**Background**

An optics test centre aligns large mirrors and telescope assemblies inside a vacuum chamber. Nobody can reach the optic once the chamber is pumped down, so it has to be moved and turned remotely and then stay put. The centre and similar laboratories need a hexapod positioning platform: a fixed plate, a moving plate and six legs of variable length between them.

**Goals**

- Travel from mid-position, one axis at a time: ±180 mm in any horizontal direction, ±130 mm vertically, ±15° about each of three axes.
- Carry 400 kg, centred, with its centre of mass up to 200 mm above the mounting face.
- Turn about the vertical at 0.4°/s.
- Make steps of 0.5 µm and return to a position within ±0.5 µm.
- Hold its position when the supply fails.

**Constraints**

- Vacuum of 10⁻⁶ mbar; 0 to 75 °C. A few moves an hour.
- With the platform centred, everything but the cable tails stands inside a 1,100 mm circle. The mounting face is never more than 900 mm above the bench.
- Mass under 110 kg, for the chamber's hoist.
- The bench has M8 threads on a 50 mm grid.
- Payloads bolt to M6 threads on a 50 mm grid, or to a 340 mm circle with six M8 threads (at 45, 90, 135, 225, 270 and 315°) and two 8 H7 dowel holes (at 0 and 180°). Parts of the optic hang through an opening of at least 250 mm in the moving plate.
- 48 V supply, under 1,000 W in all. The control rack stands outside the chamber and is not part of this work.
- 20 platforms a year. Works cost of the mechanism: no more than €45,000.

**Design reasoning**

## What the travel asks of a leg

I place the joints in three pairs on each plate, 77 mm apart within a pair. The lower pairs lie 395 mm from the middle. The upper pairs lie 318 mm out and are turned by 60°. Each leg then spans 297 mm horizontally, and 522 mm vertically at mid-position.

- Vertical travel of ±130 mm needs lengths from √(297² + 392²) = 492 mm to √(297² + 652²) = 717 mm.
- Sideways travel of 180 mm needs 535 to 707 mm, and leans of 13° to 42°.

I give the strut 473 to 748 mm, a stroke of 275 mm. The surplus serves combined moves.

The payload and the 25 kg plate weigh 4,170 N. Centred, each strut takes 4,170/6/cos 30° = 800 N. At 180 mm to the side, the worst strut takes 37 % of the weight: 0.37 × 4,170/cos 13° = 1,600 N. A 15° tilt shifts the load's centre by only 200 × sin 15° = 52 mm, which costs less. I rate the struts at 2,000 N.

## Choices that shape the strut

| Question | Chosen | Rejected, and why |
|---|---|---|
| Where the motor goes | Beside the strut, with a belt | In line: its 60 mm can would raise the shortest length to 533 mm, and 492 is needed |
| Reduction | 2 mm ball screw behind a 50:1 strain wave gear | Screw alone: a 200-step motor moves 10 µm a step, and 2,000 N turn it back with 0.64 N m, so its brake must be 50 times as strong |
| Joints | Cardan joints on rolling bearings | Flexures cannot swing through 30°; ball sockets slide, and stick-slip spoils 0.5 µm steps |
| Length measurement | Linear encoder on the strut | Motor encoder alone: 800 N shorten 282 mm of a 12 mm steel bar by 10 µm |
| Plates | Aluminium, 30 and 40 mm | Steel: 19 dm³ × 7.85 = 149 kg, over the limit by itself |

## Turning motor torque into 2,000 N

2,000 N on a 2 mm lead take 2,000 × 2/2π = 640 N mm at the screw, or 13 N mm at the motor without losses. Cold grease and preloads raise this to an estimated 48 N mm. The NEMA 23 vacuum stepper holds 0.7 N m at 2.5 A. Limited to 0.4 A, which spares the size 8 gear, it has 0.7 × 0.4/2.5 = 0.11 N m before its own losses. A half step moves the strut 0.1 µm.

The fastest strut is the long one at 15° about the vertical. It needs 1.22 mm/s for 0.4°/s, against 1.09 mm/s at mid-position. A drive rated at 1.1 mm/s would give only 0.36°/s at the end of the turn. I rate it at 1.22 mm/s, with the motor at 1.22/2 × 50 × 60 = 1,830 rpm; its torque at that speed has to be tested.

A back-to-back pair of 7000 AC bearings takes the thrust; another lets the upper fork swivel about the strut, the third rotation that a leg needs at one end. At full stroke 282 mm of screw stand free; even a 10 mm core with pinned ends buckles only at 12.5 kN. Two size 7 guideways on the rod stop the nut from turning. A bronze sleeve and a washer on the screw's end are the hard stops; Hall switches act 2 mm earlier.

## Joints without play

The joints lie outside the encoder's path, so any play in them becomes platform error. Preloaded joints made to order, twelve to a platform, sit badly with the cost aim. I buy plain catalogue bearings and grind one design of cross and pin to suit them. Each journal is ground 0.006 mm over the gauged circle of its needles.

The strut leans along the pin, by up to 55° at the upper end. That puts 2,000 × sin 55° = 1,640 N on the thrust bearings, which are rated 5 kN static. A ground shim sets their preload at 800 N, and a ball pair stays in contact to about 2.8 times its preload, 2,260 N.

The foot's thicker ear, 7 by 7.9 mm at the slot's floor, sees 1,640 × 13/73 = 292 MPa if it bends alone, and 26° of tilt adds 2,000 × cos 55° × sin 26° × 13/106 = 62 MPa. Stainless 420 as sold yields near 345 MPa, so on this sum it would leave the rated thrust no margin at full lean and tilt. The pin, fitted in both ears, relieves it, and where a strut carries the 1,600 N worked out above it leans only 13°. That is too little to trust a 400 kg load to: the feet are hardened and tempered to yield at 710 MPa or more, twice the 292 + 62 = 354 MPa, and their bores are finished afterwards, which adds cost.

## Measuring past the load and the heat

If the read head sat on the stainless tube, 333 mm of tube would move it 5.7 µm/K. Two FeNi36 bars, clamped at the tube's foot and free in grooves, move it about 0.4 µm/K. They carry no strut force. The head's carrier slides on the collar, so the bars set only its place along the strut. A copper braid takes the head's heat to the collar, where a PT100 lets the controller correct what remains in this path.

## Materials and processes at 20 a year

Nothing here repays tooling, so everything is cut from stock.

| Pieces | Material | Process | What it asks of the shape |
|---|---|---|---|
| Fixed and moving plate, read head's cover | Aluminium 6061-T6 | Milled, anodised | Plates: drilling mostly from one side; tapped holes go through, as vents |
| Feet | Stainless 420 | Milled, hardened and tempered, bores finished, black oxide | One shape, four skews |
| Crosses, pins, shims | Stainless 420; crosses and pins 54 HRC | Turned, ground; crosses also milled | Journals open to the wheel |
| Forks, collar, housing, side plates, cable clamps, small turned parts | Stainless 303 | Turned, milled or both; some seats ground | Each bearing seat open to an end |
| Tube, rod | Stainless 304 | Drawn tube, machined; honed or ground | Straight grooves |
| Motor support | PPS-GF40 | Milled | Open from two faces |
| Belt and bar covers, clamps on the bars, retainer | Stainless 304 | Laser-cut | Flat |
| Read head's carrier | Stainless 430 | Milled | Low growth |
| Guide sleeve, stop washer | Phosphor bronze | Turned | Plain rings |
| Nameplate, type plate | Aluminium 5052-H32 | Laser-cut | Flat |

Motors, gears, ball screws, guideways, bearings, encoders and FeNi36 flat stock are bought.

## Twelve cables and no board

Each strut has a motor cable and an encoder cable. They hang in a free loop and gather into two bundles of six, each ending in a 78-pin plug. Two clamps hold them on one side of the fixed plate. Their gates are 4.5 mm high for 5 mm cables, which grips without crushing. Braids earth the motors.

## Building and servicing it

1. Build each foot with its cross and preload it on the bench.
2. Build the strut round its bearing housing: screw and gear, then rod, tube and guides, then strut foot, encoder, motor and upper fork. The collar's slots are open at the end, so the carriages slide on to their rails in plain sight.
3. Bolt the feet to the plates and set the struts over the lower crosses. The trunnions enter through slots in the fork's ears, and caps close the joint.
4. Lower the moving plate by its three eyes on to the struts, held in a jig, and close the upper joints.

The belt lies behind one four-screw cover, and the motor shifts 0.5 mm each way to tension it. Two bench bolts lie under motors; a key reaches them with the platform 200 mm to one side.

## Check against the brief

| Target | Verdict |
|---|---|
| Travel | Met without the brakes, to be checked again with them: 492 to 717 mm needed, of which 15° tilts take about 530 to 680, and 473 to 748 available; struts tilt up to 19° toward their motors, 21° allowed |
| 400 kg | Thrust met: 1,600 of 2,000 N; feet met: 354 MPa, with a yield of 710 or more; cold torque, feet and bearing life to be tested |
| 0.4°/s | Rated speed met: 1.22 mm/s, as needed at 15°. Motor torque at 1,830 rpm to be tested |
| 0.5 µm steps, ±0.5 µm | To be tested; first the plates need temperature sensors and a correction, neither in the model yet: a leg's span between them grows 297 × 0.023 = 6.8 µm/K |
| Hold without supply | Missed until the brakes are in; they, motor detent and gear drag to be tested against 13 N mm |
| Vacuum, 0 to 75 °C | To be tested |
| 1,100 mm circle | Met: about 960 mm, over the motor supports |
| 900 mm height | Met: 770 mm at +130 mm, and √(748² − 297²) + 118 = 805 mm with all struts fully out |
| 110 kg | Met without the brakes: 99 kg; all six together must stay under 11 kg |
| Bench and payload threads, 250 mm opening | Met, with the two dowel holes reamed to H7; the opening is 300 mm |
| 48 V, 1,000 W | Met for the mechanism, with the brakes' current still to be added: motors 6 × 48 × 0.4 = 115 W; the read heads take 8 W at 5 V, which the rack must supply |
| €45,000 | Not costed, which has to be done before release; catalogue bearings, one cross for all joints and no tooling serve it |

Weak spots, all still open:

- Sideways travel tilts a strut toward its motor and brings the belt cover to about 6 mm from the fixed plate. Combined moves can close that gap, and the joints have no stops, so the controller must refuse such poses. It stands in the buyer's rack, and the buyer has yet to agree to this.
- The model that follows has no brake, and a broken belt leaves only the gear's drag to hold a strut. Each gear's input shaft needs a brake that closes without current and holds at least the 13 N mm of 2,000 N; its room, heat and leads have to be worked out, and it may lengthen the strut by 17 mm at most: the 492 needed, less 473 and the limit switch's 2.
- At 54 HRC the journals are softer than a bearing race, which costs the needles capacity: 6.3 of 6.7 kN static are left, against 2,000 N. The 3.6 kN dynamic that are left give (3.6/2)^(10/3) = 7 million turns at that load, ample for a few moves an hour; how they last in vacuum grease, on small swings, has to be tested.
- Cable loops cross the fixed plate's 400 mm opening and leave much less than that free for a beam straight down. The buyer has to say how far the optic hangs and whether a beam passes; if either meets the loops, they must be led round the opening.

I will not release the design before the brakes and the plates' temperature sensors are in and the cost is worked out.

design.py (build123d, millimetres) builds the pieces and their assembly, and ends with product, the parts list, where each made piece names the folder of its shop programs. Part 1 of 3:

FILE: design.py
"""Vacuum hexapod positioning platform: two plates and six ball-screw struts on needle-bearing cardan joints."""

from math import acos, atan2, cos, degrees, hypot, pi, radians, sin, sqrt, tan

from build123d import *


# ---------------------------------------------------------------- shop standards
PITCH = {2: 0.4, 2.5: 0.45, 3: 0.5, 4: 0.7, 5: 0.8, 6: 1, 8: 1.25}  # ISO 261 coarse
CORE = {2: 1.6, 2.5: 2.05, 3: 2.5, 4: 3.3, 5: 4.2, 6: 5, 8: 6.8}  # tap drills
CLEAR = {2: 2.3, 2.5: 2.9, 3: 3.4, 4: 4.5, 5: 5.5, 8: 9}  # clearance holes
SUNK = 2.24  # ISO 10642 head, in diameters
EDGE, SMALL_EDGE, PLATE_EDGE = 0.5, 0.3, 1
SLIP, PUSH = 0.03, 0.01  # off a spigot; the interference of a light push fit
PEG = (2, 8)  # ISO 2338
UP, DOWN = (Align.CENTER, Align.CENTER, Align.MIN), (Align.CENTER, Align.CENTER, Align.MAX)

# ---------------------------------------------------------------- kinematics
HEIGHT, MID_HEIGHT = 600, 640  # the payload face as drawn, and at mid-travel
LOWER_R, UPPER_R, PAIR = 395, 318, 77  # joint pairs from the middle; the two joints of a pair
LOWER_SKEW, UPPER_SKEW = 47, 73  # a foot's length against the axis of its fork
SHORTEST, STROKE = 473, 275  # a strut between its joint centres
TILT, LOWER_LEAN, UPPER_LEAN = 26, (8, 45), (5, 55)  # the cardan joints' working ranges; they have no stops of their own
MOTOR_TILT = 21
PAYLOAD, THRUST, SPEED = 400, 2000, 1.22  # kg; N and mm/s of a strut: 0.4 deg/s about Z, out to 15 deg, with the motor at 1830 rpm

# ---------------------------------------------------------------- plates
BASE_T, BASE_LONG, BASE_SHORT, BASE_BORE = 30, 318, 444, 400  # long and short sides from the middle
TOP_T, TOP_D, TOP_FLAT, TOP_BORE = 40, 720, 260, 300
GRID, GRID_TAP, PLATE_TAP_DEPTH = 50, 6, 14  # breadboard grid, M6; all holes go through, as vents
GRID_RING, GRID_MARGIN = (165, 295), 15  # radii between which the payload face has holes; from its edge
BENCH_BOLT, BENCH_CBORE, BENCH_CBORE_DEPTH = 8, 15, 9  # ISO 4762 M8
BENCH_CELLS = [(8, 2), (6, 1), (4, 4), (3, -6)]  # the motors uncover the first pair when the platform stands at y = 200
BASE_CELLS = [(7, 1), (5, 2), (6, 2), (7, 2), (5, 3), (6, 3), (5, 4), (4, 5), (5, 5), (0, 5), (0, -5), (0, -6), (1, -6), (2, -6), (0, -7), (1, -7), (2, -7), (3, -7)]
RING_PCD, RING_TAP, DOWEL = 340, 8, 8  # six M8 and two 8 H7 round the aperture
EYE_R, EYE_TAP, EYE_TAP_DEPTH, EYE_TURN = 280, 8, 16, -20  # DIN 580 M8
POCKET_DEPTH, POCKET_GAP = 12, 1  # the upper feet are sunk
EARTH_R, EARTH_TAP = 431, 4
EXIT_ANGLE, CLAMP_R, CLAMP_OFFSET = -60, 298, 104  # the long side where the cables leave
CLAMP_L, CLAMP_W, CLAMP_H, CLAMP_PITCH, CLAMP_SCREW = 72, 10, 9, 30, 4
CABLE, CABLE_PITCH, CLAMP_GATE = 5, 5.6, (18, 4.5)  # a gate squeezes three cables by a tenth
NAME_L, NAME_W, NAME_T = 140, 32, 0.5
TYPE_R, TYPE_PLATE, TYPE_HOLES, TYPE_SCREW, TYPE_TAP_DEPTH = 275, (60, 50, 1), (52, 42), 3, 8  # between the cable clamps

# ---------------------------------------------------------------- cardan joint
FOOT_L, FOOT_W, FOOT_T, FOOT_CORNER = 60, 40, 8, 7
FOOT_HOLES, FOOT_SCREW = (45, 26), 5
SPIGOT_D, SPIGOT_H, SEAT_DEPTH, SEAT_VENT = 10, 3, 4, 6
JOINT_RISE = 30  # centre above the foot's seat
LUG_Y, LUG_EYE, LUG_NECK, LUG_BLEND = (-17, 14.5), 16, 7, 6.5  # the strut leans toward +y, and pushes against the thicker lug
# No joint has play, for it lies outside the encoder's path. The circle under a drawn cup's needles depends on its seat (8.013 to 8.035),
# so each is gauged once it is pressed in, a cap's with the cap in its ear, and its journal is ground to that size plus the preload.
# Along the pin a screw draws the pin's end hard on to a shim. The shim is ground 0.018 thinner than the gap that it fills, which squeezes
# the two thrust bearings with 800 N whatever the screw's force. Along the trunnions, where the strut's force has no part, a set screw in each cap bears on the cross.
NEEDLE, BALL_THRUST = (8, 12, 8), (8, 16, 5)  # HN0808, 6.7 kN static; F8-16M, 5 kN static; packed with vacuum grease
NEEDLE_SEAT, ENVELOPE = NEEDLE[1] - 0.015, NEEDLE[0] + 0.024  # the middle of N6, and under the needles the middle of F8
NEEDLE_PRELOAD = 0.006  # 0.004 at the least, which is what a cap takes away at 75 C
JOURNAL = ENVELOPE + NEEDLE_PRELOAD
RING_HONED = JOURNAL + 0.02  # the thrust bearings' shaft rings are honed to pass the journal
CROSS_BLOCK, CROSS_FLATS, CROSS_WEB, CROSS_RECESS = 19, 17, 8.2, BALL_THRUST[1] + 0.1  # square; along the pin; the thrust bearings lie in recesses
CROSS_STEPS = [(JOURNAL, 7.5), (25, CROSS_BLOCK), (JOURNAL, 7.5)]
CROSS_L = sum(length for _, length in CROSS_STEPS)
STACK = CROSS_WEB / 2 + BALL_THRUST[2]  # from the joint's centre to a thrust bearing's back
LUG_SLOT, LUG_SLOT_DEPTH, LUG_LEAD = (-STACK, STACK + 0.3), 21, 0.8  # only the pin's head touches the second bearing
PIN_SEATS, WRING = (8, 12), 0.003  # the pin is ground to its foot's measured bores: it has no play, and at its tightest slides under 1600 N of its screw's 4000
SHIM = (5.3, 7.8, 1)  # bore, outside and thickness
PIN_END, JOURNAL_START = LUG_Y[0] + SHIM[2], -NEEDLE[2] / 2 - 1
PIN_STEPS = [(PIN_SEATS[0] + WRING, JOURNAL_START - PIN_END), (JOURNAL, STACK - JOURNAL_START), (PIN_SEATS[1] + WRING, LUG_Y[1] - STACK)]
FORK_GAP, FORK_W, EAR_R, EAR_FLARE, EAR_BLEND, CROTCH = 20, 39, 12, 15, 5.5, 17
EAR_T = (FORK_W - FORK_GAP) / 2
ENTRY, ENTRY_SLANT = (9, CROSS_L + 1, 2), 32  # width, span and corner of the slots that let the trunnions in; upright on an upper fork
CAP_D, CAP_T, CAP_PCD, CAP_SCREW, CAP_TAP_DEPTH = 23, 2.5, 19, 2, 4.2
CAP_SLEEVE, ADJUSTER = 15, 4  # the sleeve holds a needle bearing; the set screw also jacks the cap out
CAP_OUT = [(CAP_SLEEVE, EAR_T), (CAP_D, CAP_T)]

# ---------------------------------------------------------------- strut; heights from the lower joint's centre
STRUT_FOOT_D, STRUT_FOOT_CORNER, DECK = 50, 6, 45
CHAMBER_D, CHAMBER_FLOOR, PILOT_D, PILOT_DEPTH = 31, 19.5, 34, 7  # the belt passes under its pulley
BELT_WINDOW = (25, 15, 4.5)  # width, height, corner
TUBE_PCD, TUBE_SCREW, TUBE_SCREW_ANGLE, TUBE_SCREW_SEAT, TUBE_CBORE, TUBE_TAP_DEPTH = 42, 3, 73, 29, 6, 7
TUBE_D, TUBE_BORE, TUBE_SEAT, FLANGE_T = 48, 36, 36.5, 3  # the bore is honed
COLLAR_Z, COLLAR_D, COLLAR_L, COLLAR_CONE = 370, 56, 59, 5
SOCKET_D, SOCKET_L, SOCKET_PRESS, COLLAR_BORE = 39, 14.5, 0.04, 33  # the collar is shrunk on at 150 C
CLOCK_X, CLOCK_DEPTH = -(TUBE_D + SOCKET_D) / 4, PEG[1] / 2 + 1  # a dowel in the tube's shoulder clocks the collar
TUBE_Z = DECK + FLANGE_T
TUBE_OUT = [(TUBE_D, COLLAR_Z - TUBE_Z), (SOCKET_D + SOCKET_PRESS, SOCKET_L - 0.5)]
TUBE_L = sum(length for _, length in TUBE_OUT)
TUBE_IN = [(TUBE_SEAT, 9), (TUBE_BORE, TUBE_L - 9)]
COLLAR_IN = [(SOCKET_D, SOCKET_L), (COLLAR_BORE, COLLAR_L - SOCKET_L)]
BAND_Z, BAND_W, BAND_T = 106, 4.6, 0.3  # holds the encoder cable to the tube

# the drive in the tube's foot
LEAD, RATIO = 2, 50  # ball screw and reducer
GEAR_D, GEAR_T, GEAR_PCD, GEAR_SCREW, GEAR_TAP_DEPTH = 30, 4.5, 25.5, 2, 4.7  # strain wave set, size 8
CUP_D, CUP_WALL, CUP_L = 20.4, 0.3, 14.5
# A size 8 flexspline has a plain boss, 12.3 by 2.7 with a 6 bore, and is clamped by one central screw; hub and washer touch nothing but that boss.
# The screw is of class 10.9, unplated, in the gear's grease. Its 3.7 kN hold 2.7 N m on the hub's land alone; the peak thrust takes 1.2.
BOSS_D, CUP_BOSS, CUP_PILOT, BOSS_PROUD = 12.3, 2.7, 6, 0.5
CUP_SCREW, CUP_TAP_DEPTH, CUP_WASHER = 4, 10, (12, 3)
WAVE_STEPS, WAVE_BORE, WAVE_SCREW = [(19.7, 4), (9, 4)], 3, 2
INPUT_BEARING, THRUST_BEARING, SWIVEL_BEARING = (4, 9, 4), (10, 26, 8), (10, 26, 8)  # 684; two matched pairs of 7000 AC, back to back, with their preload ground in
RING_THREAD, FINE_PITCH = 28, 1  # M28x1
RING_OUT, RING_BORE, RING_PINS, RING_PIN_D, RING_PIN_DEPTH = [(25.6, 2), (RING_THREAD, 4)], 20, 23.4, 1.8, 2.5
RING_ROOM = [(RING_THREAD + 0.4, 2), (RING_THREAD, 4.3)]  # relief and thread
PROUD = 0.3  # a bearing pair stands out of its seat, so that the ring clamps it
HOUSING_Z = DECK - 6
HOUSING_OUT = [(PILOT_D - SLIP, DECK - HOUSING_Z), (TUBE_D, FLANGE_T), (TUBE_SEAT - SLIP, 8), (35.5, 32)]
HOUSING_IN = [(GEAR_D, 8.5), (21.5, 18.5), (THRUST_BEARING[1], 2 * THRUST_BEARING[2] - PROUD), *RING_ROOM]
RETAINER_D, RETAINER_BORE, RETAINER_T = GEAR_D - 0.2, 7.6, 0.5  # between input plate and circular spline: it holds the 684s against the gear's pull
GEAR_Z = HOUSING_Z + HOUSING_IN[0][1] - GEAR_T - RETAINER_T  # the input plate's face
THRUST_Z = HOUSING_Z + HOUSING_IN[0][1] + HOUSING_IN[1][1]
HOUSING_TOP = HOUSING_Z + sum(length for _, length in HOUSING_OUT)
HUB_OUT, HUB_THREAD, HUB_PITCH, HUB_PINS, HUB_SET_Z = [(CUP_WASHER[0], 1), (18, 6), (14, 1)], 8, 0.75, 14.6, 4  # land, body and shoulder; M8x0.75; holes for a pin spanner
HUB_L = sum(length for _, length in HUB_OUT)
HUB_Z = THRUST_Z - HUB_L
SET_SCREW, SET_SCREW_L, KEY_HOLE = 3, 5, 3
SCREW_D, SCREW_FLAT = 12, 3.5
DRAW = 0.5  # the journal ends short of the bearings, so that the hub, tightened to 7.5 N m, clamps their inner rings together
SCREW_Z = HUB_Z - CUP_BOSS + PROUD  # the pilot ends inside the boss, so that the washer clamps it
SCREW_STEPS = [(CUP_PILOT, HUB_Z + DRAW - SCREW_Z), (HUB_THREAD, HUB_L), (THRUST_BEARING[0], 2 * THRUST_BEARING[2] - DRAW), (14, 4), (SCREW_D, 305)]
SCREW_L = sum(length for _, length in SCREW_STEPS)
SCREW_TOP = SCREW_Z + SCREW_L
STOP_WASHER, STOP_EDGE = (14.2, 3.8), 0.1  # on the screw's end: the nut meets it at full stroke
NUT_D, NUT_L, NOSE_D, NOSE_L = 24, 20, 18, 7  # nose M18x1
SLEEVE_OUT, SLEEVE_BORE = [(TUBE_BORE - 0.1, 19), (31, 2)], NUT_D  # steadies the rod, and is its inner stop; H7 on the nut's g6 centres it
SLEEVE_D, SLEEVE_L = SLEEVE_OUT[0][0], sum(length for _, length in SLEEVE_OUT)
GEAR_FIT = 0.005  # the play of the input plate's pilot, and the grip on its bearings: the wave generator runs within 0.01 of the spline's axis
INPUT_OUT = [(13, 6), (GEAR_D - GEAR_FIT, 3)]
INPUT_IN = [(RETAINER_BORE, 1), (INPUT_BEARING[1] - GEAR_FIT, 2 * INPUT_BEARING[2])]
INPUT_Z = GEAR_Z - sum(length for _, length in INPUT_OUT)
BELT_Z, PULLEY_L, PULLEY_FLANGE, PULLEY_TEETH, BELT_PITCH, BELT_W, BELT_T = 29.5, 7, (22, 1), 30, 2, 6, 0.7  # GT2
PULLEY_Z = BELT_Z - PULLEY_L / 2
PULLEY_D = PULLEY_TEETH * BELT_PITCH / pi - 0.5
PULLEY_HUB = (16, 6)  # the motor pulley's
PULLEY_SET_Z = PULLEY_L + PULLEY_FLANGE[1] + PULLEY_HUB[1] / 2
SHAFT_STEPS = [(INPUT_BEARING[0], GEAR_Z - PULLEY_Z), (5.5, 1), (WAVE_BORE, 8)]
SHAFT_FLATS = [(1.6, 6), (1.2, 4)]  # from the axis and length, at the pulley and the wave generator

# motor and its support
MOTOR_X, MOTOR_D, MOTOR_L, MOTOR_SQUARE, MOTOR_FLANGE = 60, 56.4, 60, 57, 3
MOTOR_HOLES, MOTOR_HOLE, MOTOR_SCREW, MOTOR_PILOT = 47.14, 5.1, 4, (38.1, 1.6)  # NEMA 23
MOTOR_SHAFT, MOTOR_REACH, MOTOR_FLAT, MOTOR_FLAT_L = 6.35, 21, 2.7, 19  # NEMA 23
MOTOR_SLIDE = 0.5  # each way on its screws, to tension the belt
MOTOR_VENTS, MOTOR_VENT_D = 38, 7.5
SUPPORT_X, SUPPORT_W, SUPPORT_H, SUPPORT_CORNER, SUPPORT_PLAY = (2, 92), 58, 22, 3, 0.05
SUPPORT_Z = DECK - SUPPORT_H
BELT_ROOM, BELT_ROOM_H, PULLEY_WAY, MOTOR_SEAT, MOTOR_TAP_DEPTH = 30, 14, 28, (38.2, 2.5), 12.5
ARM_SCREW, ARM_SCREW_X, ARM_SCREW_Z, ARM_TAP_DEPTH, ARM_CORNER = 3, 16, (28, 40), 7, 5.5
COVER_X, COVER_W, COVER_T, COVER_SCREW, COVER_TAP_DEPTH = (26, 90), 54, 1.5, 2.5, 7.5
COVER_HOLES = [(x, side * y) for x, y in ((44, 22), (85, 12)) for side in (-1, 1)]

# rod and guideways
ROD_D, ROD_L, ROD_BORE, ROD_FLAT, ROD_TOP = 32, 320, 15, 13, 44  # ROD_TOP: below the upper joint's centre
SPINDLE_THREAD = 16  # M16x1
ROD_IN = [(NOSE_D, 9), (NOSE_D - FINE_PITCH, 2), (ROD_BORE, ROD_L - 25), (SPINDLE_THREAD, 14)]
RAIL_W, RAIL_H, RAIL_L, RAIL_PITCH, RAIL_COUNT, RAIL_SCREW, RAIL_CBORE = 7, 4.8, ROD_L, 15, 21, 2, (4.2, 2.3)  # size 7 miniature guideway
RAIL_SEAT, RAIL_PLAY, RAIL_TAP_DEPTH = 12, 0.3, 3.3  # a rail lies against its groove's ground flank, at +x; the play is on the other side
RAIL_END = 12.5  # the first screw lies beyond the nut's thread
RAIL_HOLES = [RAIL_END + i * RAIL_PITCH for i in range(RAIL_COUNT)]
CARRIAGE_W, CARRIAGE_H, CARRIAGE_L, CARRIAGE_LIFT, CARRIAGE_HOLES, CARRIAGE_TAP_DEPTH = 17, 8, 41, 1.5, (12, 20), 2.5  # extra long, 17 N m each
GUIDE_Z, COLLAR_FLAT = 407, 22
GUIDE_SLOT, WINDOW_START, WINDOW_CORNER = 18.5, SOCKET_L - 0.5, 2.2  # open at the rod's end: the carriages slide on to their rails in plain sight
SIDE_W, SIDE_T, SIDE_CORNER, SIDE_PAD, SIDE_HOLES, SIDE_SCREW, SIDE_TAP_DEPTH, SIDE_CBORE = 32, 3, 2, (17.5, 28), (25, 30), 2.5, 5.8, (4.2, 2)
PAD_H = COLLAR_FLAT - RAIL_SEAT - CARRIAGE_H  # ground to the measured stack of its strut

# swivel in the upper fork
UPPER_FORK_D, UPPER_FORK_NECK, UPPER_FORK_HEAD, UPPER_FORK_CONE = 40, (34, 10), 46, (26, 19)  # the cone's ends, below the centre
SWIVEL_TOP, SWIVEL_HOLE = 21, 18  # the bearings below the centre
SWIVEL_IN = [*RING_ROOM[::-1], (SWIVEL_BEARING[1], 2 * SWIVEL_BEARING[2] - PROUD)]
UPPER_FORK_L = SWIVEL_TOP + sum(length for _, length in SWIVEL_IN)
UPPER_FORK_OUT = [UPPER_FORK_NECK, (UPPER_FORK_D, UPPER_FORK_L - UPPER_FORK_NECK[1])]
UPPER_FORK_IN = [*SWIVEL_IN, (SWIVEL_HOLE, SWIVEL_TOP + EAR_R)]
SPINDLE_DRAW = 0.2  # the spindle ends short of the matched pair, so that its screw clamps their inner rings together
SPINDLE_STEPS = [(SPINDLE_THREAD, 9.5), (14.4, 2.5), (19, 5.5), (14, 1.5), (SWIVEL_BEARING[0], 2 * SWIVEL_BEARING[2] - SPINDLE_DRAW)]
SPINDLE_SUNK = SPINDLE_STEPS[0][1] + SPINDLE_STEPS[1][1]
SPINDLE_L = sum(length for _, length in SPINDLE_STEPS)
TOMMY_D, TOMMY_Z = 3, SPINDLE_SUNK + SPINDLE_STEPS[2][1] / 2
SWIVEL_SCREW, SWIVEL_TAP_DEPTH, SWIVEL_WASHER = 5, 10, (13, 3.5)  # the same screw and washer hold each cross pin

# measuring path
# All but the head's carrier and the fittings at both ends is FeNi36: two lengths of plain flat stock from the tube's foot to the read head, and the scale itself from there to the rod's top.
BAR_SEAT, BAR_W, BAR_T, BAR_PLAY, BAR_Z, BAR_PITCH = 21, 3, 2, 0.3, (49, 389), 7.4  # each slides free in a groove, beside the cover's screws
BAR_SPAN, BAR_SCREW = BAR_PITCH + BAR_W, 2.5
BAR_ANCHOR, ANCHOR_L, ANCHOR_RELIEF = 54, 8, (12, 0.5)  # the tube is cut back under the clamp, which bears on the bars alone
CARRIER_ANCHOR, CARRIER_CLAMP_L, BAR_CLAMP_T = 386.8, 4, 2  # a tapped clamp under the bars draws them against the carrier's foot
STRIP_W, STRIP_T, STRIP_Z, STRIP_SCREWS = 11, 1, (59, 371), (70, 165, 260, 355)
TUBE_FLAT = BAR_SEAT + BAR_T + BAR_PLAY
# The scale's top end is bonded with rigid epoxy to a raised land of the rod, its datum; elsewhere it floats on elastic tape.
SCALE_SEAT, SCALE_W, SCALE_T, SCALE_Z, SCALE_DATUM = 13.5, 10, 1.5, (15, 315), 305  # along the rod
TAPE_T, TAPE_END, TAPE_CORNER = 0.2, 300, 4.2
HEAD, HEAD_Z, HEAD_GAP = (17.2, 16.5, 36), 389.5, 0.8  # height, width, length
HEAD_X = SCALE_SEAT + SCALE_T + HEAD_GAP
HEAD_SCREW, HEAD_TAP_DEPTH, HEAD_HOLE_X, HEAD_HOLE_Z, HEAD_CABLE_X = 2.5, 6, 28, (398.5, 416.5), 30.8
HEAD_WINDOW = (22, 56.5)  # width and top
HEAD_SLIDE, HEAD_RECESS = 0.5, (5, 1.5)  # the head's gap is set in slots
CARRIER_Z, CARRIER_T, CARRIER_FOOT, CARRIER_PLAY, CARRIER_SCREW = (379.5, 422), 2.5, 3, 0.2, 2
# The bars set only the head's place along the strut. The carrier's runner lies on the collar, slides on two dowels and is sprung down by the cover.
RUNNER_Z, RUNNER_Y, RUNNER_T, RUNNER_SLIDE = (401, 419), 16.5, 2, 0.5
GUIDE_PEG_Y, GUIDE_PEG_Z, GUIDE_PEG_OUT = 14, (404, 416), 3.5
RUNNER_SPRING = (2.2, 4.5, 0.5)  # 4 N each
# A copper braid takes the head's 1.25 W to the collar and the cover, past the bars: 0.25 W/K with its joints, so the head runs 5 K over the collar.
STRAP_T, STRAP_BEND, STRAP_LUG, STRAP_SCREW, STRAP_TAP_DEPTH = 0.8, 2.5, (24, 6), 2, 5  # it mirrors the runner; inner radius; the lug on the head
STRAP_HEAD_ROOM = (4.4, 3.2)  # in the cover, over its screws
BOX_W, BOX_H, BOX_Z, BOX_WALL, BOX_ROOM, BOX_ROOM_CORNER = 25, 16.5, 375, 1.5, 14, 3.2
BOX_L = COLLAR_Z + COLLAR_L - BOX_Z
BOX_FLANGE, BOX_CORNER, BOX_NOTCH = (36, 5), 2, (13, 13)
BOX_SCALLOP, BOX_POCKET = (4.6, 3), (20, 17, 1.6)  # width and floor; over runner and strap: length, reach and corner
BOX_SCREW, BOX_SCREW_Y, BOX_SCREW_Z, BOX_TAP_DEPTH = 2, 15.25, (397, 423), 4.2
MAGNET, MAGNET_HOLE, MAGNET_X, MAGNET_Y, MAGNET_Z = (3, 1), 3.1, 11, -9, (16, 306)
SWITCH, SWITCH_X, SWITCH_LEAD = (4, 2.2, 3), 14.2, 1.2  # Hall switches: each faces its magnet at a hard stop, and trips 2 before it
SWITCH_Y = (SWITCH[1] - HEAD_WINDOW[0]) / 2
SWITCH_Z = [length - ROD_TOP - ROD_L + z for length, z in zip((SHORTEST + STROKE, SHORTEST), MAGNET_Z)]
SENSOR, SENSOR_Y, SENSOR_Z = (4, 2.2, 1.2), -8.3, 381  # a PT100 on the collar, under the cover

# harness
SPLICE, SPLICE_Z = (CABLE + 0.2, 7, 12), 359  # the metal sleeve below the cover, where the thin leads join the encoder cable
LUG, LUG_TURN = (8, 14, 0.8), 55  # ring terminal: width, length, thickness; how it lies on the motor's flange
BRAID, TIE_W, TIE_T, TIE_RUN = 4, 4, 1, 5  # cable ties, and the straight run on each side of one; the flat braid is drawn round
TIES = {"Cable tie": 5.4, "Pair tie": 11.4, "Bundle tie": 18, "Clamp tie": 5.2}  # inside
MOUNT_W, MOUNT_TAB, MOUNT_BRIDGE, MOUNT_TUNNEL = 5, (8, 2), 8, (4.4, 1.5)  # under the top cover screw: it anchors the read head's cable
MOUNT_H, TIED = HEAD_CABLE_X - CABLE / 2 - TUBE_FLAT - STRIP_T, STRIP_SCREWS[-1] - (MOUNT_TAB[0] + MOUNT_BRIDGE) / 2
MOTOR_LEADS = 2.4  # four, twisted
PLUG, PLUG_NOSE = (66, 42, 16), (53, 6, 11)  # D-sub 78

# ---------------------------------------------------------------- materials and finishes of the made pieces
ALUMINIUM, STAINLESS, FREE_CUTTING, BRONZE = "aluminium 6061-T6", "stainless steel 304", "stainless steel 303", "phosphor bronze"
# On 54 HRC the needles keep 6.3 kN static and 3.6 kN dynamic: seven million turns at the rated thrust, in joints that swing through a few turns an hour.
HARDENABLE = "stainless steel 420"  # crosses and pins at 54 HRC; feet hardened and tempered to yield at 710 MPa or more, their bores finished afterwards; shims as sold
FERRITIC = "stainless steel 430"  # grows less than 303
PEEK = "PPS-GF40"
STEEL, ANODISED, BEIGE = "stainless steel", "#77797c anodised", "#c9bda0 plastic"
POLISHED = "chrome"
MADE = {
    **dict.fromkeys(("Fixed plate", "Moving plate"), (ALUMINIUM, ANODISED)),
    "Nameplate": ("aluminium 5052-H32", "aluminium"),
    **dict.fromkeys(("Lower foot left", "Lower foot right", "Upper foot left", "Upper foot right"), (HARDENABLE, "blackened steel")),  # black oxide on stainless, which needs no oil
    **dict.fromkeys(("Cross", "Cross pin", "Preload shim"), (HARDENABLE, STEEL)),
    **dict.fromkeys(("Joint cap", "Strut foot", "Upper fork", "Swivel spindle", "Swivel washer", "Collar", "Side plate", "Cable clamp"), (FREE_CUTTING, STEEL)),
    **dict.fromkeys(("Bearing housing", "Clamp ring", "Screw hub", "Flexspline washer", "Input plate", "Input shaft"), (FREE_CUTTING, STEEL)),
    "Motor support": (PEEK, BEIGE),
    **dict.fromkeys(("Tube", "Rod", "Bar cover"), (STAINLESS, POLISHED)),
    **dict.fromkeys(("Belt cover", "Bearing retainer", "Anchor clamp", "Carrier clamp"), (STAINLESS, STEEL)),
    "Head carrier": (FERRITIC, STEEL),
    "Head cover": (ALUMINIUM, "#c6c8cb anodised"),  # clear: it radiates the read head's heat
    **dict.fromkeys(("Guide sleeve", "Stop washer"), (BRONZE, "bronze")),
    "Type plate": ("aluminium 5052-H32", "aluminium"),
}


# ================================================================ places that pieces share
def polar(r, angle):
    return r * cos(radians(angle)), r * sin(radians(angle))


def turned(point, angle):
    return polar(hypot(*point), degrees(atan2(point[1], point[0])) + angle)


def corners(dx, dy, x=0, y=0):
    return [(x + i * dx / 2, y + j * dy / 2) for i, j in ((-1, -1), (1, -1), (1, 1), (-1, 1))]


def bolt_circle(d, count=4, start=45):
    return [polar(d / 2, start + 360 * i / count) for i in range(count)]


def mirrored(cells):
    return sorted({(side * i * GRID, j * GRID) for i, j in cells for side in (-1, 1)})


PAIRS = (0, 120, 240)
SIDES = [(pair, side) for pair in PAIRS for side in (-1, 1)]
LOWER_SEATS = [(turned((side * PAIR / 2, -LOWER_R), pair), pair) for pair, side in SIDES]
UPPER_SEATS = [(turned((-side * PAIR / 2, -UPPER_R), pair + 60 * side), pair + 60 * side) for pair, side in SIDES]
BENCH_HOLES, BASE_GRID = mirrored(BENCH_CELLS), mirrored(BASE_CELLS)
EARTH_HOLES = [turned((0, -EARTH_R), pair) for pair in PAIRS]
CLAMP_SEATS = [turned((side * CLAMP_OFFSET, -CLAMP_R), EXIT_ANGLE) for side in (-1, 1)]
CLAMP_HOLES = [turned((side * CLAMP_OFFSET + i * CLAMP_PITCH, -CLAMP_R), EXIT_ANGLE) for side in (-1, 1) for i in (-1, 0, 1)]
TYPE_SEATS = [turned(p, EXIT_ANGLE) for p in corners(*TYPE_HOLES, y=-TYPE_R)]
EYE_HOLES = [turned((0, EYE_R), pair) for pair in PAIRS]
DOWEL_HOLES = bolt_circle(RING_PCD, 2, 0)
RING_HOLES = [polar(RING_PCD / 2, angle) for angle in (45, 90, 135, 225, 270, 315)]
TOP_GRID = [
    p for p in ((i * GRID, (j + 0.5) * GRID) for i in range(-6, 7) for j in range(-6, 6))
    if GRID_RING[0] < hypot(*p) < GRID_RING[1]
    and all(turned(p, pair)[1] > GRID_MARGIN - TOP_FLAT for pair in PAIRS)
    and all(hypot(p[0] - x, p[1] - y) > GRID / 2 for x, y in EYE_HOLES + RING_HOLES)
]
TUBE_HOLES = corners(*polar(TUBE_PCD, TUBE_SCREW_ANGLE))


def foot_holes(seats):
    return [(x + u, y + v) for (x, y), angle in seats for u, v in (turned(p, angle) for p in corners(*FOOT_HOLES))]


def facing(origin, normal, x_dir=(0, 0, 1)):
    """The plane of a side face; its x runs along the piece unless told otherwise."""
    return Plane(origin, x_dir, normal)


# ================================================================ features that pieces share
def drilled_depth(d, depth):
    return depth + 2 * PITCH[d]


def drill(d, depth):
    Cylinder(d / 2, depth, align=DOWN, mode=Mode.SUBTRACT)


def tap(d, depth, through=None):
    drill(d, depth)
    drill(CORE[d], through or drilled_depth(d, depth))


def countersink(d, depth):
    drill(CLEAR[d], depth)
    Cone(CLEAR[d] / 2, SUNK * d / 2, (SUNK * d - CLEAR[d]) / 2, align=DOWN, mode=Mode.SUBTRACT)


def lead_in(d, edge=SMALL_EDGE):
    Cone(d / 2, d / 2 + edge, edge, align=DOWN, mode=Mode.SUBTRACT)


def contour(steps, edge=EDGE, inside=False, z=0):
    """(r, z) along (diameter, length) steps, with every outer corner chamfered."""
    way, points = -1 if inside else 1, []
    for i, (d, length) in enumerate(steps):
        before, after = (min(edge, way * (d - steps[k][0]) / 2) if 0 <= k < len(steps) else edge for k in (i - 1, i + 1))
        points += [(d / 2 - way * before, z), (d / 2, z + before)] if before > 0 else [(d / 2, z)]
        z += length
        points += [(d / 2, z - after), (d / 2 - way * after, z)] if after > 0 else [(d / 2, z)]
    return [p for p, q in zip(points, [None] + points) if q is None or hypot(p[0] - q[0], p[1] - q[1]) > 1e-6]


def spin(outer, inner=None):
    """Revolves the section between two contours about Z."""
    inner = inner or [(0, outer[0][1]), (0, outer[-1][1])]
    with BuildSketch(Plane.XZ) as section:
        Polygon(*outer, *inner[::-1], align=None)
    revolve(section.sketch, Axis.Z)


def lathe(outside, inside=None, edge=EDGE, z=0):
    spin(contour(outside, edge, z=z), inside and contour(inside, edge, True, z))


def rounded(length, width, corner):
    with BuildSketch() as outline:
        RectangleRounded(length, width, corner)
    return outline.sketch


def base_outline():
    with BuildSketch() as outline:
        RegularPolygon(BASE_LONG, 3, major_radius=False, rotation=-90)
        RegularPolygon(BASE_SHORT, 3, major_radius=False, rotation=90, mode=Mode.INTERSECT)
    return outline.sketch


def top_outline():
    with BuildSketch() as outline:
        RegularPolygon(TOP_FLAT, 3, major_radius=False, rotation=90)
        Circle(TOP_D / 2, mode=Mode.INTERSECT)
    return outline.sketch


def ear_line():
    """The edge of a fork's ear about its pivot, from root to root; the fork's body lies at +y."""
    reach = STRUT_FOOT_D / 2 + EAR_BLEND
    touch = polar(EAR_R, -EAR_FLARE)
    root = touch[0] + (CROTCH - touch[1]) * tan(radians(EAR_FLARE))
    with BuildLine() as line:
        FilletPolyline((-reach, CROTCH), (-root, CROTCH), (-touch[0], touch[1]), radius=EAR_BLEND)
        ThreePointArc((-touch[0], touch[1]), (0, -EAR_R), touch)
        FilletPolyline(touch, (root, CROTCH), (reach, CROTCH), radius=EAR_BLEND)
    return line.wire()


def lug_line():
    """The edge of a foot's lug, seen along its pin: an eye on a neck, blended into the flange."""
    eye, neck, centre = LUG_EYE / 2, LUG_NECK / 2, LUG_NECK / 2 + LUG_BLEND
    drop = sqrt((eye + LUG_BLEND) ** 2 - centre**2)
    touch = (centre * eye / (eye + LUG_BLEND), JOINT_RISE - drop * eye / (eye + LUG_BLEND))
    with BuildLine() as line:
        for side in (-1, 1):
            RadiusArc((side * centre, FOOT_T), (side * neck, FOOT_T + LUG_BLEND), side * LUG_BLEND)
            Line((side * neck, FOOT_T + LUG_BLEND), (side * neck, JOINT_RISE - drop))
            RadiusArc((side * neck, JOINT_RISE - drop), (side * touch[0], touch[1]), side * LUG_BLEND)
        ThreePointArc((-touch[0], touch[1]), (0, JOINT_RISE + eye), touch)
    return line.wire()


def entry_outline(way, slant):
    """Across the slots that let the trunnions in, at the ears' tips."""
    with BuildSketch(Plane.XY.rotated((-slant, 0, 0)).offset(-way * EAR_R)) as outline:
        RectangleRounded(ENTRY[1], ENTRY[0], ENTRY[2])
    return outline.sketch


def cap_holes(slant):
    """As (y, z) on an ear: two on each side of its slot."""
    return bolt_circle(CAP_PCD, start=45 - slant)


def cut_fork(way, slant=0):
    """Cuts two ears about the origin, with the caps' seats and threads; the body lies toward way * Z."""
    edge, wide = ear_line(), 2 * STRUT_FOOT_D
    start, end = edge.vertices().sort_by(Axis.X)[0], edge.vertices().sort_by(Axis.X)[-1]
    with BuildSketch(facing((0, 0, 0), (1, 0, 0), (0, way, 0))) as waste:
        with BuildLine():
            add(edge)
            Polyline((start.X, CROTCH), (start.X, -wide), (end.X, -wide), (end.X, CROTCH))
        make_face()
    extrude(waste.sketch, wide, both=True, mode=Mode.SUBTRACT)
    with BuildSketch(Plane.XY.offset(way * CROTCH)) as gaps:
        Rectangle(wide, wide)
        Rectangle(FORK_W, wide, mode=Mode.SUBTRACT)
        Rectangle(FORK_GAP, wide)
    extrude(gaps.sketch, wide, (0, 0, -way), mode=Mode.SUBTRACT)
    extrude(entry_outline(way, slant), way * EAR_R, mode=Mode.SUBTRACT)
    for side in (-1, 1):
        with Locations(facing((side * FORK_W / 2, 0, 0), (side, 0, 0))):
            drill(CAP_SLEEVE - PUSH, FORK_W / 2)
            lead_in(CAP_SLEEVE - PUSH)
        with Locations(*[facing((side * FORK_W / 2, y, z), (side, 0, 0)) for y, z in cap_holes(slant)]):
            tap(CAP_SCREW, CAP_TAP_DEPTH, through=FORK_W / 2)


def strut_foot_outline():
    with BuildSketch() as outline:
        Circle(STRUT_FOOT_D / 2)
        Rectangle(STRUT_FOOT_D / 2, STRUT_FOOT_D, align=(Align.MIN, Align.CENTER))
        fillet(outline.vertices().group_by(Axis.X)[-1], STRUT_FOOT_CORNER)
    return outline.sketch


def support_outline():
    with BuildSketch() as outline:
        with Locations((SUPPORT_X[0], 0)):
            Rectangle(SUPPORT_X[1] - SUPPORT_X[0], SUPPORT_W, align=(Align.MIN, Align.CENTER))
        chamfer(outline.vertices().group_by(Axis.X)[-1], SUPPORT_CORNER)
        RectangleRounded(STRUT_FOOT_D + 2 * SUPPORT_PLAY, STRUT_FOOT_D + 2 * SUPPORT_PLAY, ARM_CORNER, mode=Mode.SUBTRACT)
    return outline.sketch


def side_plate_outline():
    """About the carriage's middle; +y runs up the strut."""
    top, bottom = COLLAR_Z + COLLAR_L - GUIDE_Z, COLLAR_Z - GUIDE_Z + SIDE_W / 2
    with BuildSketch() as outline:
        with Locations((0, bottom)):
            Rectangle(SIDE_W, top - bottom, align=(Align.CENTER, Align.MIN))
            Circle(SIDE_W / 2)
        fillet(outline.vertices().group_by(Axis.Y)[-1], SIDE_CORNER)
    return outline.sketch


def strip(span, width):
    """A strip along X between two heights of its strut or rod, with its first end at the origin."""
    with BuildSketch() as outline:
        RectangleRounded(span[1] - span[0], width, 1, align=(Align.MIN, Align.CENTER))
    return outline.sketch


# ================================================================ made pieces
def make_fixed_plate():
    with BuildPart() as plate:
        extrude(base_outline(), BASE_T)
        Cylinder(BASE_BORE / 2, BASE_T, align=UP, mode=Mode.SUBTRACT)
        chamfer(plate.edges().group_by(Axis.Z)[-1], PLATE_EDGE)
        with Locations((0, 0, BASE_T)):
            with Locations(*BENCH_HOLES):
                drill(BENCH_CBORE, BENCH_CBORE_DEPTH)
                drill(CLEAR[BENCH_BOLT], BASE_T)
            for d, holes in ((GRID_TAP, BASE_GRID), (FOOT_SCREW, foot_holes(LOWER_SEATS)), (CLAMP_SCREW, CLAMP_HOLES), (EARTH_TAP, EARTH_HOLES)):
                with Locations(*holes):
                    tap(d, PLATE_TAP_DEPTH, through=BASE_T)
            with Locations(*TYPE_SEATS):
                tap(TYPE_SCREW, TYPE_TAP_DEPTH, through=BASE_T)
            with Locations(*[seat for seat, _ in LOWER_SEATS]):
                drill(SPIGOT_D, SEAT_DEPTH)
                drill(SEAT_VENT, BASE_T)
    return plate.part


def foot_pockets():
    with BuildSketch() as pockets:
        with Locations(*[Location(seat, angle) for seat, angle in UPPER_SEATS]):
            RectangleRounded(FOOT_L + 2 * POCKET_GAP, FOOT_W + 2 * POCKET_GAP, FOOT_CORNER + POCKET_GAP)
    return pockets.sketch


def make_moving_plate():
    with BuildPart() as plate:
        extrude(top_outline(), TOP_T)
        Cylinder(TOP_BORE / 2, TOP_T, align=UP, mode=Mode.SUBTRACT)
        chamfer(plate.edges().group_by(Axis.Z)[0] + plate.edges().group_by(Axis.Z)[-1], PLATE_EDGE)
        extrude(foot_pockets(), POCKET_DEPTH, mode=Mode.SUBTRACT)
        with Locations(*[Pos(x, y, POCKET_DEPTH) * Rot(X=180) for x, y in foot_holes(UPPER_SEATS)]):
            tap(FOOT_SCREW, PLATE_TAP_DEPTH, through=TOP_T)
        with Locations(*[Pos(x, y, POCKET_DEPTH) * Rot(X=180) for (x, y), _ in UPPER_SEATS]):
            drill(SPIGOT_D, SEAT_DEPTH)
            drill(SEAT_VENT, TOP_T)
        with Locations((0, 0, TOP_T)):
            for d, depth, holes in ((GRID_TAP, PLATE_TAP_DEPTH, TOP_GRID), (RING_TAP, EYE_TAP_DEPTH, RING_HOLES), (EYE_TAP, EYE_TAP_DEPTH, EYE_HOLES)):
                with Locations(*holes):
                    tap(d, depth, through=TOP_T)
            with Locations(*DOWEL_HOLES):
                drill(DOWEL, TOP_T)
    return plate.part


def foot_outline(skew):
    with BuildSketch() as outline:
        RectangleRounded(FOOT_L, FOOT_W, FOOT_CORNER, rotation=skew)
    return outline.sketch


def joint_foot(skew):
    """The pin runs along Y; the flange lies at skew to X."""
    with BuildPart() as foot:
        extrude(foot_outline(skew), FOOT_T)
        with BuildSketch(Plane.XZ.offset(-LUG_Y[1])):
            with BuildLine():
                add(lug_line())
                Line((-LUG_NECK / 2 - LUG_BLEND, FOOT_T), (LUG_NECK / 2 + LUG_BLEND, FOOT_T))
            make_face()
        extrude(amount=LUG_Y[1] - LUG_Y[0])
        with BuildSketch(Plane.YZ):
            (near, far), top = LUG_SLOT, JOINT_RISE + LUG_EYE / 2
            Polygon((near - LUG_LEAD, top), (near, top - LUG_LEAD), (near, top - LUG_SLOT_DEPTH), (far, top - LUG_SLOT_DEPTH), (far, top - LUG_LEAD), (far + LUG_LEAD, top), align=None)
        extrude(amount=LUG_EYE, both=True, mode=Mode.SUBTRACT)
        for y, d in zip(LUG_Y, PIN_SEATS):
            with Locations(facing((0, y, JOINT_RISE), (0, y, 0))):
                drill(d, abs(y))
                lead_in(d)
        with Locations(*[(*turned(p, skew), FOOT_T) for p in corners(*FOOT_HOLES)]):
            drill(CLEAR[FOOT_SCREW], FOOT_T)
        Cylinder((SPIGOT_D - SLIP) / 2, SPIGOT_H, align=DOWN)
        chamfer(foot.edges().group_by(Axis.Z)[0], EDGE)
    return foot.part


def make_lower_foot_left():
    return joint_foot(-LOWER_SKEW)


def make_lower_foot_right():
    return joint_foot(LOWER_SKEW)


def make_upper_foot_left():
    return joint_foot(-UPPER_SKEW)


def make_upper_foot_right():
    return joint_foot(UPPER_SKEW)


def make_cross():
    """The trunnions run along Z, the pin's bearings along Y."""
    with BuildPart() as cross:
        lathe(CROSS_STEPS, z=-CROSS_L / 2)
        Box(CROSS_BLOCK, CROSS_FLATS, CROSS_L, mode=Mode.INTERSECT)
        with Locations(*[facing((0, side * CROSS_FLATS / 2, 0), (0, side, 0)) for side in (-1, 1)]):
            drill(CROSS_RECESS, (CROSS_FLATS - CROSS_WEB) / 2)
            lead_in(CROSS_RECESS)
        with Locations(*[facing((0, side * CROSS_WEB / 2, 0), (0, side, 0)) for side in (-1, 1)]):
            drill(NEEDLE_SEAT, CROSS_WEB)
            lead_in(NEEDLE_SEAT)
    return cross.part


def make_cross_pin():
    with BuildPart() as pin:
        lathe(PIN_STEPS, edge=SMALL_EDGE)
        with Locations(Rot(X=180)):
            tap(SWIVEL_SCREW, SWIVEL_TAP_DEPTH)
    return pin.part


def make_preload_shim():
    bore, outside, thickness = SHIM
    with BuildPart() as shim:
        Cylinder(outside / 2, thickness, align=UP)
        Hole(bore / 2)
    return shim.part


def make_joint_cap():
    """The origin is on the ear's outer face."""
    with BuildPart() as cap:
        lathe(CAP_OUT, edge=SMALL_EDGE, z=-EAR_T)
        with Locations(Pos(Z=-EAR_T) * Rot(X=180)):
            drill(NEEDLE_SEAT, NEEDLE[2])
            lead_in(NEEDLE_SEAT)
            drill(ADJUSTER, EAR_T + CAP_T)
        with Locations(*[(x, y, CAP_T) for x, y in bolt_circle(CAP_PCD)]):
            drill(CLEAR[CAP_SCREW], CAP_T)
    return cap.part


def belt_window():
    with BuildSketch(Plane.YZ) as outline:
        with Locations((0, CHAMBER_FLOOR + BELT_WINDOW[1] / 2)):
            RectangleRounded(*BELT_WINDOW)
    return outline.sketch


def make_strut_foot():
    """Lower fork and pulley chamber in one; the origin is the joint's centre."""
    with BuildPart() as foot:
        extrude(Plane.XY.offset(-EAR_R) * strut_foot_outline(), DECK + EAR_R)
        cut_fork(1)
        with Locations((0, 0, DECK)):
            drill(CHAMBER_D, DECK - CHAMBER_FLOOR)
            drill(PILOT_D, PILOT_DEPTH)
            lead_in(PILOT_D, EDGE)
            with Locations(*TUBE_HOLES):
                drill(CLEAR[TUBE_SCREW], DECK - CROTCH)
        with Locations(*[(x, y, TUBE_SCREW_SEAT) for x, y in TUBE_HOLES]):
            drill(TUBE_CBORE, TUBE_SCREW_SEAT - CROTCH)
        extrude(belt_window(), STRUT_FOOT_D / 2, mode=Mode.SUBTRACT)
        with Locations(*[facing((ARM_SCREW_X, side * STRUT_FOOT_D / 2, z), (0, side, 0)) for side in (-1, 1) for z in ARM_SCREW_Z]):
            tap(ARM_SCREW, ARM_TAP_DEPTH)
    return foot.part


def make_bearing_housing():
    with BuildPart() as housing:
        lathe(HOUSING_OUT, HOUSING_IN)
        with Locations(*[(x, y, TUBE_Z - HOUSING_Z) for x, y in TUBE_HOLES]):
            drill(CLEAR[TUBE_SCREW], FLANGE_T)
        with Locations(*[Pos(x, y, HOUSING_IN[0][1]) * Rot(X=180) for x, y in bolt_circle(GEAR_PCD)]):
            tap(GEAR_SCREW, GEAR_TAP_DEPTH)
        with Locations(facing((TUBE_BORE / 2, 0, HUB_Z + HUB_SET_Z - HOUSING_Z), (1, 0, 0))):
            drill(KEY_HOLE, TUBE_BORE / 2)
    return housing.part


def make_clamp_ring():
    height = sum(length for _, length in RING_OUT)
    with BuildPart() as ring:
        lathe(RING_OUT, [(RING_BORE, height)], SMALL_EDGE)
        with Locations(*[(x, y, height) for x, y in bolt_circle(RING_PINS, 2, 0)]):
            drill(RING_PIN_D, RING_PIN_DEPTH)
    return ring.part


def make_screw_hub():
    with BuildPart() as hub:
        lathe(HUB_OUT, edge=SMALL_EDGE)
        with Locations((0, 0, HUB_L)):
            drill(HUB_THREAD, HUB_L)
        with Locations(*[Pos(x, y, HUB_OUT[0][1]) * Rot(X=180) for x, y in bolt_circle(HUB_PINS, 2, 90)]):
            drill(RING_PIN_D, RING_PIN_DEPTH)
        with Locations(facing((HUB_OUT[1][0] / 2, 0, HUB_SET_Z), (1, 0, 0))):
            drill(SET_SCREW, HUB_OUT[1][0] / 2)
    return hub.part


def make_input_plate():
    with BuildPart() as plate:
        lathe(INPUT_OUT, INPUT_IN, SMALL_EDGE)
        with Locations(*[(x, y, GEAR_Z - INPUT_Z) for x, y in bolt_circle(GEAR_PCD)]):
            drill(CLEAR[GEAR_SCREW], INPUT_OUT[1][1])
    return plate.part


def retainer_outline():
    with BuildSketch() as outline:
        Circle(RETAINER_D / 2)
        Circle(RETAINER_BORE / 2, mode=Mode.SUBTRACT)
        with Locations(*bolt_circle(GEAR_PCD)):
            Circle(CLEAR[GEAR_SCREW] / 2, mode=Mode.SUBTRACT)
    return outline.sketch


def make_bearing_retainer():
    with BuildPart() as retainer:
        extrude(retainer_outline(), RETAINER_T)
    return retainer.part


def make_input_shaft():
    total = sum(length for _, length in SHAFT_STEPS)
    with BuildPart() as shaft:
        lathe(SHAFT_STEPS, edge=SMALL_EDGE)
        for (flat, length), z in zip(SHAFT_FLATS, (0, total - SHAFT_FLATS[1][1])):
            with Locations((flat, 0, z)):
                Box(total, total, length, align=(Align.MIN, Align.CENTER, Align.MIN), mode=Mode.SUBTRACT)
    return shaft.part


def belt_room():
    with BuildSketch() as outline:
        SlotCenterPoint(((STRUT_FOOT_D / 2 + MOTOR_X) / 2, 0), (MOTOR_X, 0), BELT_ROOM)
    return outline.sketch


def motor_seat():
    with BuildSketch(Plane.XY.offset(SUPPORT_H)) as outline:
        with Locations((MOTOR_X, 0)):
            SlotCenterToCenter(2 * MOTOR_SLIDE, MOTOR_SEAT[0])
    return outline.sketch

def make_motor_support():
    with BuildPart() as support:
        extrude(support_outline(), SUPPORT_H)
        extrude(belt_room(), BELT_ROOM_H, mode=Mode.SUBTRACT)
        extrude(motor_seat(), -MOTOR_SEAT[1], mode=Mode.SUBTRACT)
        with Locations((MOTOR_X, 0, SUPPORT_H)):
            drill(PULLEY_WAY, SUPPORT_H)
            with GridLocations(MOTOR_HOLES, MOTOR_HOLES, 2, 2):
                tap(MOTOR_SCREW, MOTOR_TAP_DEPTH)
        with Locations(*[Pos(x, y) * Rot(X=180) for x, y in COVER_HOLES]):
            tap(COVER_SCREW, COVER_TAP_DEPTH)
        for side in (-1, 1):
            with Locations(*[facing((ARM_SCREW_X, side * SUPPORT_W / 2, z - SUPPORT_Z), (0, side, 0)) for z in ARM_SCREW_Z]):
                drill(CLEAR[ARM_SCREW], SUPPORT_W / 2)
    return support.part


def belt_cover_outline():
    with BuildSketch() as outline:
        with Locations((COVER_X[0], 0)):
            RectangleRounded(COVER_X[1] - COVER_X[0], COVER_W, SUPPORT_CORNER, align=(Align.MIN, Align.CENTER))
        with Locations(*COVER_HOLES):
            Circle(CLEAR[COVER_SCREW] / 2, mode=Mode.SUBTRACT)
    return outline.sketch


def make_belt_cover():
    with BuildPart() as cover:
        extrude(belt_cover_outline(), COVER_T)
    return cover.part


def make_tube():
    with BuildPart() as tube:
        lathe(TUBE_OUT, TUBE_IN, SMALL_EDGE)
        outward, anchor_seat = (Align.MIN, Align.CENTER, Align.MIN), BAR_SEAT + BAR_T - ANCHOR_RELIEF[1]
        for seat, length in ((TUBE_FLAT, TUBE_L), (anchor_seat, ANCHOR_RELIEF[0])):
            with Locations((seat, 0)):
                Box(TUBE_D, TUBE_D, length, align=outward, mode=Mode.SUBTRACT)
        with Locations((BAR_SEAT, 0)), GridLocations(0, BAR_PITCH, 1, 2):
            Box(TUBE_D, BAR_W + BAR_PLAY, TUBE_L, align=outward, mode=Mode.SUBTRACT)
        with Locations(*[facing((TUBE_FLAT, 0, z - TUBE_Z), (1, 0, 0)) for z in (BAR_ANCHOR, *STRIP_SCREWS)]):
            drill(BAR_SCREW, TUBE_FLAT)
        with Locations(*[Pos(x, y) * Rot(X=180) for x, y in TUBE_HOLES]):
            tap(TUBE_SCREW, TUBE_TAP_DEPTH)
        with Locations((CLOCK_X, 0, COLLAR_Z - TUBE_Z)):
            drill(PEG[0], CLOCK_DEPTH)
    return tube.part


def collar_contour():
    return [(TUBE_D / 2, 0), (COLLAR_D / 2, COLLAR_CONE), (COLLAR_D / 2, COLLAR_L - EDGE), (COLLAR_D / 2 - EDGE, COLLAR_L)]


def window(width, top):
    """A window in the collar's side; X runs up the collar."""
    with BuildSketch() as outline:
        with Locations((WINDOW_START, 0)):
            RectangleRounded(top - WINDOW_START, width, WINDOW_CORNER, align=(Align.MIN, Align.CENTER))
    return outline.sketch


def guide_slot():
    return window(GUIDE_SLOT, COLLAR_L + 2 * WINDOW_CORNER)


def make_collar():
    with BuildPart() as collar:
        spin(collar_contour(), contour(COLLAR_IN, inside=True))
        with Locations((BAR_SEAT, 0)):
            Box(2 * COLLAR_D, 2 * COLLAR_FLAT, COLLAR_L, align=(Align.MAX, Align.CENTER, Align.MIN), mode=Mode.INTERSECT)
        for side in (-1, 1):
            extrude(facing((0, 0, 0), (0, side, 0)) * guide_slot(), COLLAR_FLAT, mode=Mode.SUBTRACT)
            with Locations(facing((0, side * COLLAR_FLAT, GUIDE_Z - COLLAR_Z), (0, side, 0), (1, 0, 0))):
                with GridLocations(*SIDE_HOLES, 2, 2):
                    tap(SIDE_SCREW, SIDE_TAP_DEPTH)
        extrude(facing((0, 0, 0), (1, 0, 0)) * window(*HEAD_WINDOW), BAR_SEAT, mode=Mode.SUBTRACT)
        with Locations(*[facing((BAR_SEAT, side * BOX_SCREW_Y, z - COLLAR_Z), (1, 0, 0)) for side in (-1, 1) for z in BOX_SCREW_Z]):
            tap(BOX_SCREW, BOX_TAP_DEPTH)
        with Locations(*[facing((BAR_SEAT, GUIDE_PEG_Y, z - COLLAR_Z), (1, 0, 0)) for z in GUIDE_PEG_Z]):
            drill(PEG[0], CLOCK_DEPTH)
        with Locations(*[facing((BAR_SEAT, -GUIDE_PEG_Y, z - COLLAR_Z), (1, 0, 0)) for z in GUIDE_PEG_Z]):
            tap(STRAP_SCREW, STRAP_TAP_DEPTH)
        with Locations(Pos(CLOCK_X, 0) * Rot(X=180)):
            drill(PEG[0], CLOCK_DEPTH)
    return collar.part


def side_pad():
    return rounded(*SIDE_PAD, SIDE_CORNER)


def make_side_plate():
    with BuildPart() as plate:
        extrude(side_plate_outline(), SIDE_T)
        extrude(side_pad(), -PAD_H)
        with Locations((0, 0, SIDE_T)):
            with GridLocations(*SIDE_HOLES, 2, 2):
                drill(CLEAR[SIDE_SCREW], SIDE_T)
            with GridLocations(*CARRIAGE_HOLES, 2, 2):
                drill(*SIDE_CBORE)
                drill(CLEAR[RAIL_SCREW], SIDE_T + PAD_H)
    return plate.part


def tape_bed():
    """In the floor of the scale's groove, from beyond the nut's end to the datum."""
    with BuildSketch(facing((SCALE_SEAT, 0, SCALE_DATUM), (1, 0, 0))) as outline:
        RectangleRounded(SCALE_DATUM + SCALE_W, SCALE_W + BAR_PLAY, TAPE_CORNER, align=(Align.MAX, Align.CENTER))
    return outline.sketch


def make_rod():
    with BuildPart() as rod:
        lathe([(ROD_D, ROD_L)], ROD_IN)
        with BuildSketch() as grooves:
            with Locations(*[Location((-RAIL_PLAY / 2, 0), angle) for angle in (90, -90)]):
                for seat, width in ((ROD_FLAT, ROD_D), (RAIL_SEAT, RAIL_W + RAIL_PLAY)):
                    with Locations((seat, 0)):
                        Rectangle(ROD_D, width, align=(Align.MIN, Align.CENTER))
            with Locations((SCALE_SEAT, 0)):
                Rectangle(ROD_D, SCALE_W + BAR_PLAY, align=(Align.MIN, Align.CENTER))
        extrude(grooves.sketch, ROD_L, mode=Mode.SUBTRACT)
        with Locations(*[facing((0, side * RAIL_SEAT, z), (0, side, 0)) for side in (-1, 1) for z in RAIL_HOLES]):
            tap(RAIL_SCREW, RAIL_TAP_DEPTH, through=RAIL_SEAT)
        extrude(tape_bed(), -TAPE_T, mode=Mode.SUBTRACT)
        with Locations(*[facing((ROD_D / 2, MAGNET_Y, z), (1, 0, 0)) for z in MAGNET_Z]):
            drill(MAGNET_HOLE, ROD_D / 2 - MAGNET_X)
        with Locations(facing((-ROD_D / 2, 0, NOSE_L / 2), (-1, 0, 0))):  # locks the nut's nose
            drill(SET_SCREW, ROD_D / 2)
    return rod.part


def make_guide_sleeve():
    with BuildPart() as sleeve:
        lathe(SLEEVE_OUT, [(SLEEVE_BORE, SLEEVE_L)], SMALL_EDGE)
        with Locations(facing((SLEEVE_D / 2, 0, SLEEVE_L / 2), (1, 0, 0))):
            drill(SET_SCREW, SLEEVE_D / 2)
    return sleeve.part


def make_swivel_spindle():
    with BuildPart() as spindle:
        lathe(SPINDLE_STEPS)
        with Locations((0, 0, SPINDLE_L)):
            tap(SWIVEL_SCREW, SWIVEL_TAP_DEPTH)
        with Locations(facing((RING_BORE / 2, 0, TOMMY_Z), (1, 0, 0))):
            drill(TOMMY_D, RING_BORE)
    return spindle.part


def sunk_washer(size, edge, screw=SWIVEL_SCREW):
    with BuildPart() as washer:
        lathe([size], edge=edge)
        with Locations((0, 0, size[1])):
            countersink(screw, size[1])
    return washer.part


def make_swivel_washer():
    return sunk_washer(SWIVEL_WASHER, SMALL_EDGE)


def make_stop_washer():
    return sunk_washer(STOP_WASHER, STOP_EDGE)


def make_flexspline_washer():
    return sunk_washer(CUP_WASHER, SMALL_EDGE, CUP_SCREW)


def upper_fork_contour():
    """Neck and body, then a cone out to the head that the ears are cut from."""
    body = contour(UPPER_FORK_OUT, z=-UPPER_FORK_L)[:-2]
    return [*body, (UPPER_FORK_D / 2, -UPPER_FORK_CONE[0]), (UPPER_FORK_HEAD / 2, -UPPER_FORK_CONE[1]), (UPPER_FORK_HEAD / 2, EAR_R)]


def make_upper_fork():
    """The origin is the joint's centre."""
    with BuildPart() as fork:
        spin(upper_fork_contour(), contour(UPPER_FORK_IN, inside=True, z=-UPPER_FORK_L))
        cut_fork(-1, ENTRY_SLANT)
    return fork.part


def anchor_clamp_outline():
    with BuildSketch() as outline:
        RectangleRounded(ANCHOR_L, STRIP_W, 1)
        Circle(CLEAR[BAR_SCREW] / 2, mode=Mode.SUBTRACT)
    return outline.sketch


def make_anchor_clamp():
    with BuildPart() as clamp:
        extrude(anchor_clamp_outline(), BAR_CLAMP_T)
    return clamp.part


def carrier_clamp_outline():
    return rounded(CARRIER_CLAMP_L, STRIP_W, 1)


def make_carrier_clamp():
    with BuildPart() as clamp:
        extrude(carrier_clamp_outline(), BAR_CLAMP_T)
        Hole(CARRIER_SCREW / 2)
    return clamp.part


def bar_cover_outline():
    with BuildSketch() as outline:
        add(strip(STRIP_Z, STRIP_W))
        with Locations(*[(z - STRIP_Z[0], 0) for z in STRIP_SCREWS]):
            Circle(CLEAR[BAR_SCREW] / 2, mode=Mode.SUBTRACT)
    return outline.sketch


def make_bar_cover():
    with BuildPart() as cover:
        extrude(bar_cover_outline(), STRIP_T)
    return cover.part


def head_slots(width):
    """In the carrier's back, square to the scale."""
    with BuildSketch(facing((HEAD_HOLE_X - BAR_SEAT, HEAD[1] / 2 + CARRIER_T, -CARRIER_Z[0]), (0, 1, 0))) as slots:
        with Locations(*[(z, 0) for z in HEAD_HOLE_Z]):
            SlotCenterToCenter(2 * HEAD_SLIDE, width, rotation=90)
    return slots.sketch


def runner_slots():
    """In the carrier's underside, along the strut."""
    with BuildSketch(facing((0, GUIDE_PEG_Y, -CARRIER_Z[0]), (1, 0, 0))) as slots:
        with Locations(*[(z, 0) for z in GUIDE_PEG_Z]):
            SlotCenterToCenter(2 * RUNNER_SLIDE, PEG[0] + SLIP)
    return slots.sketch
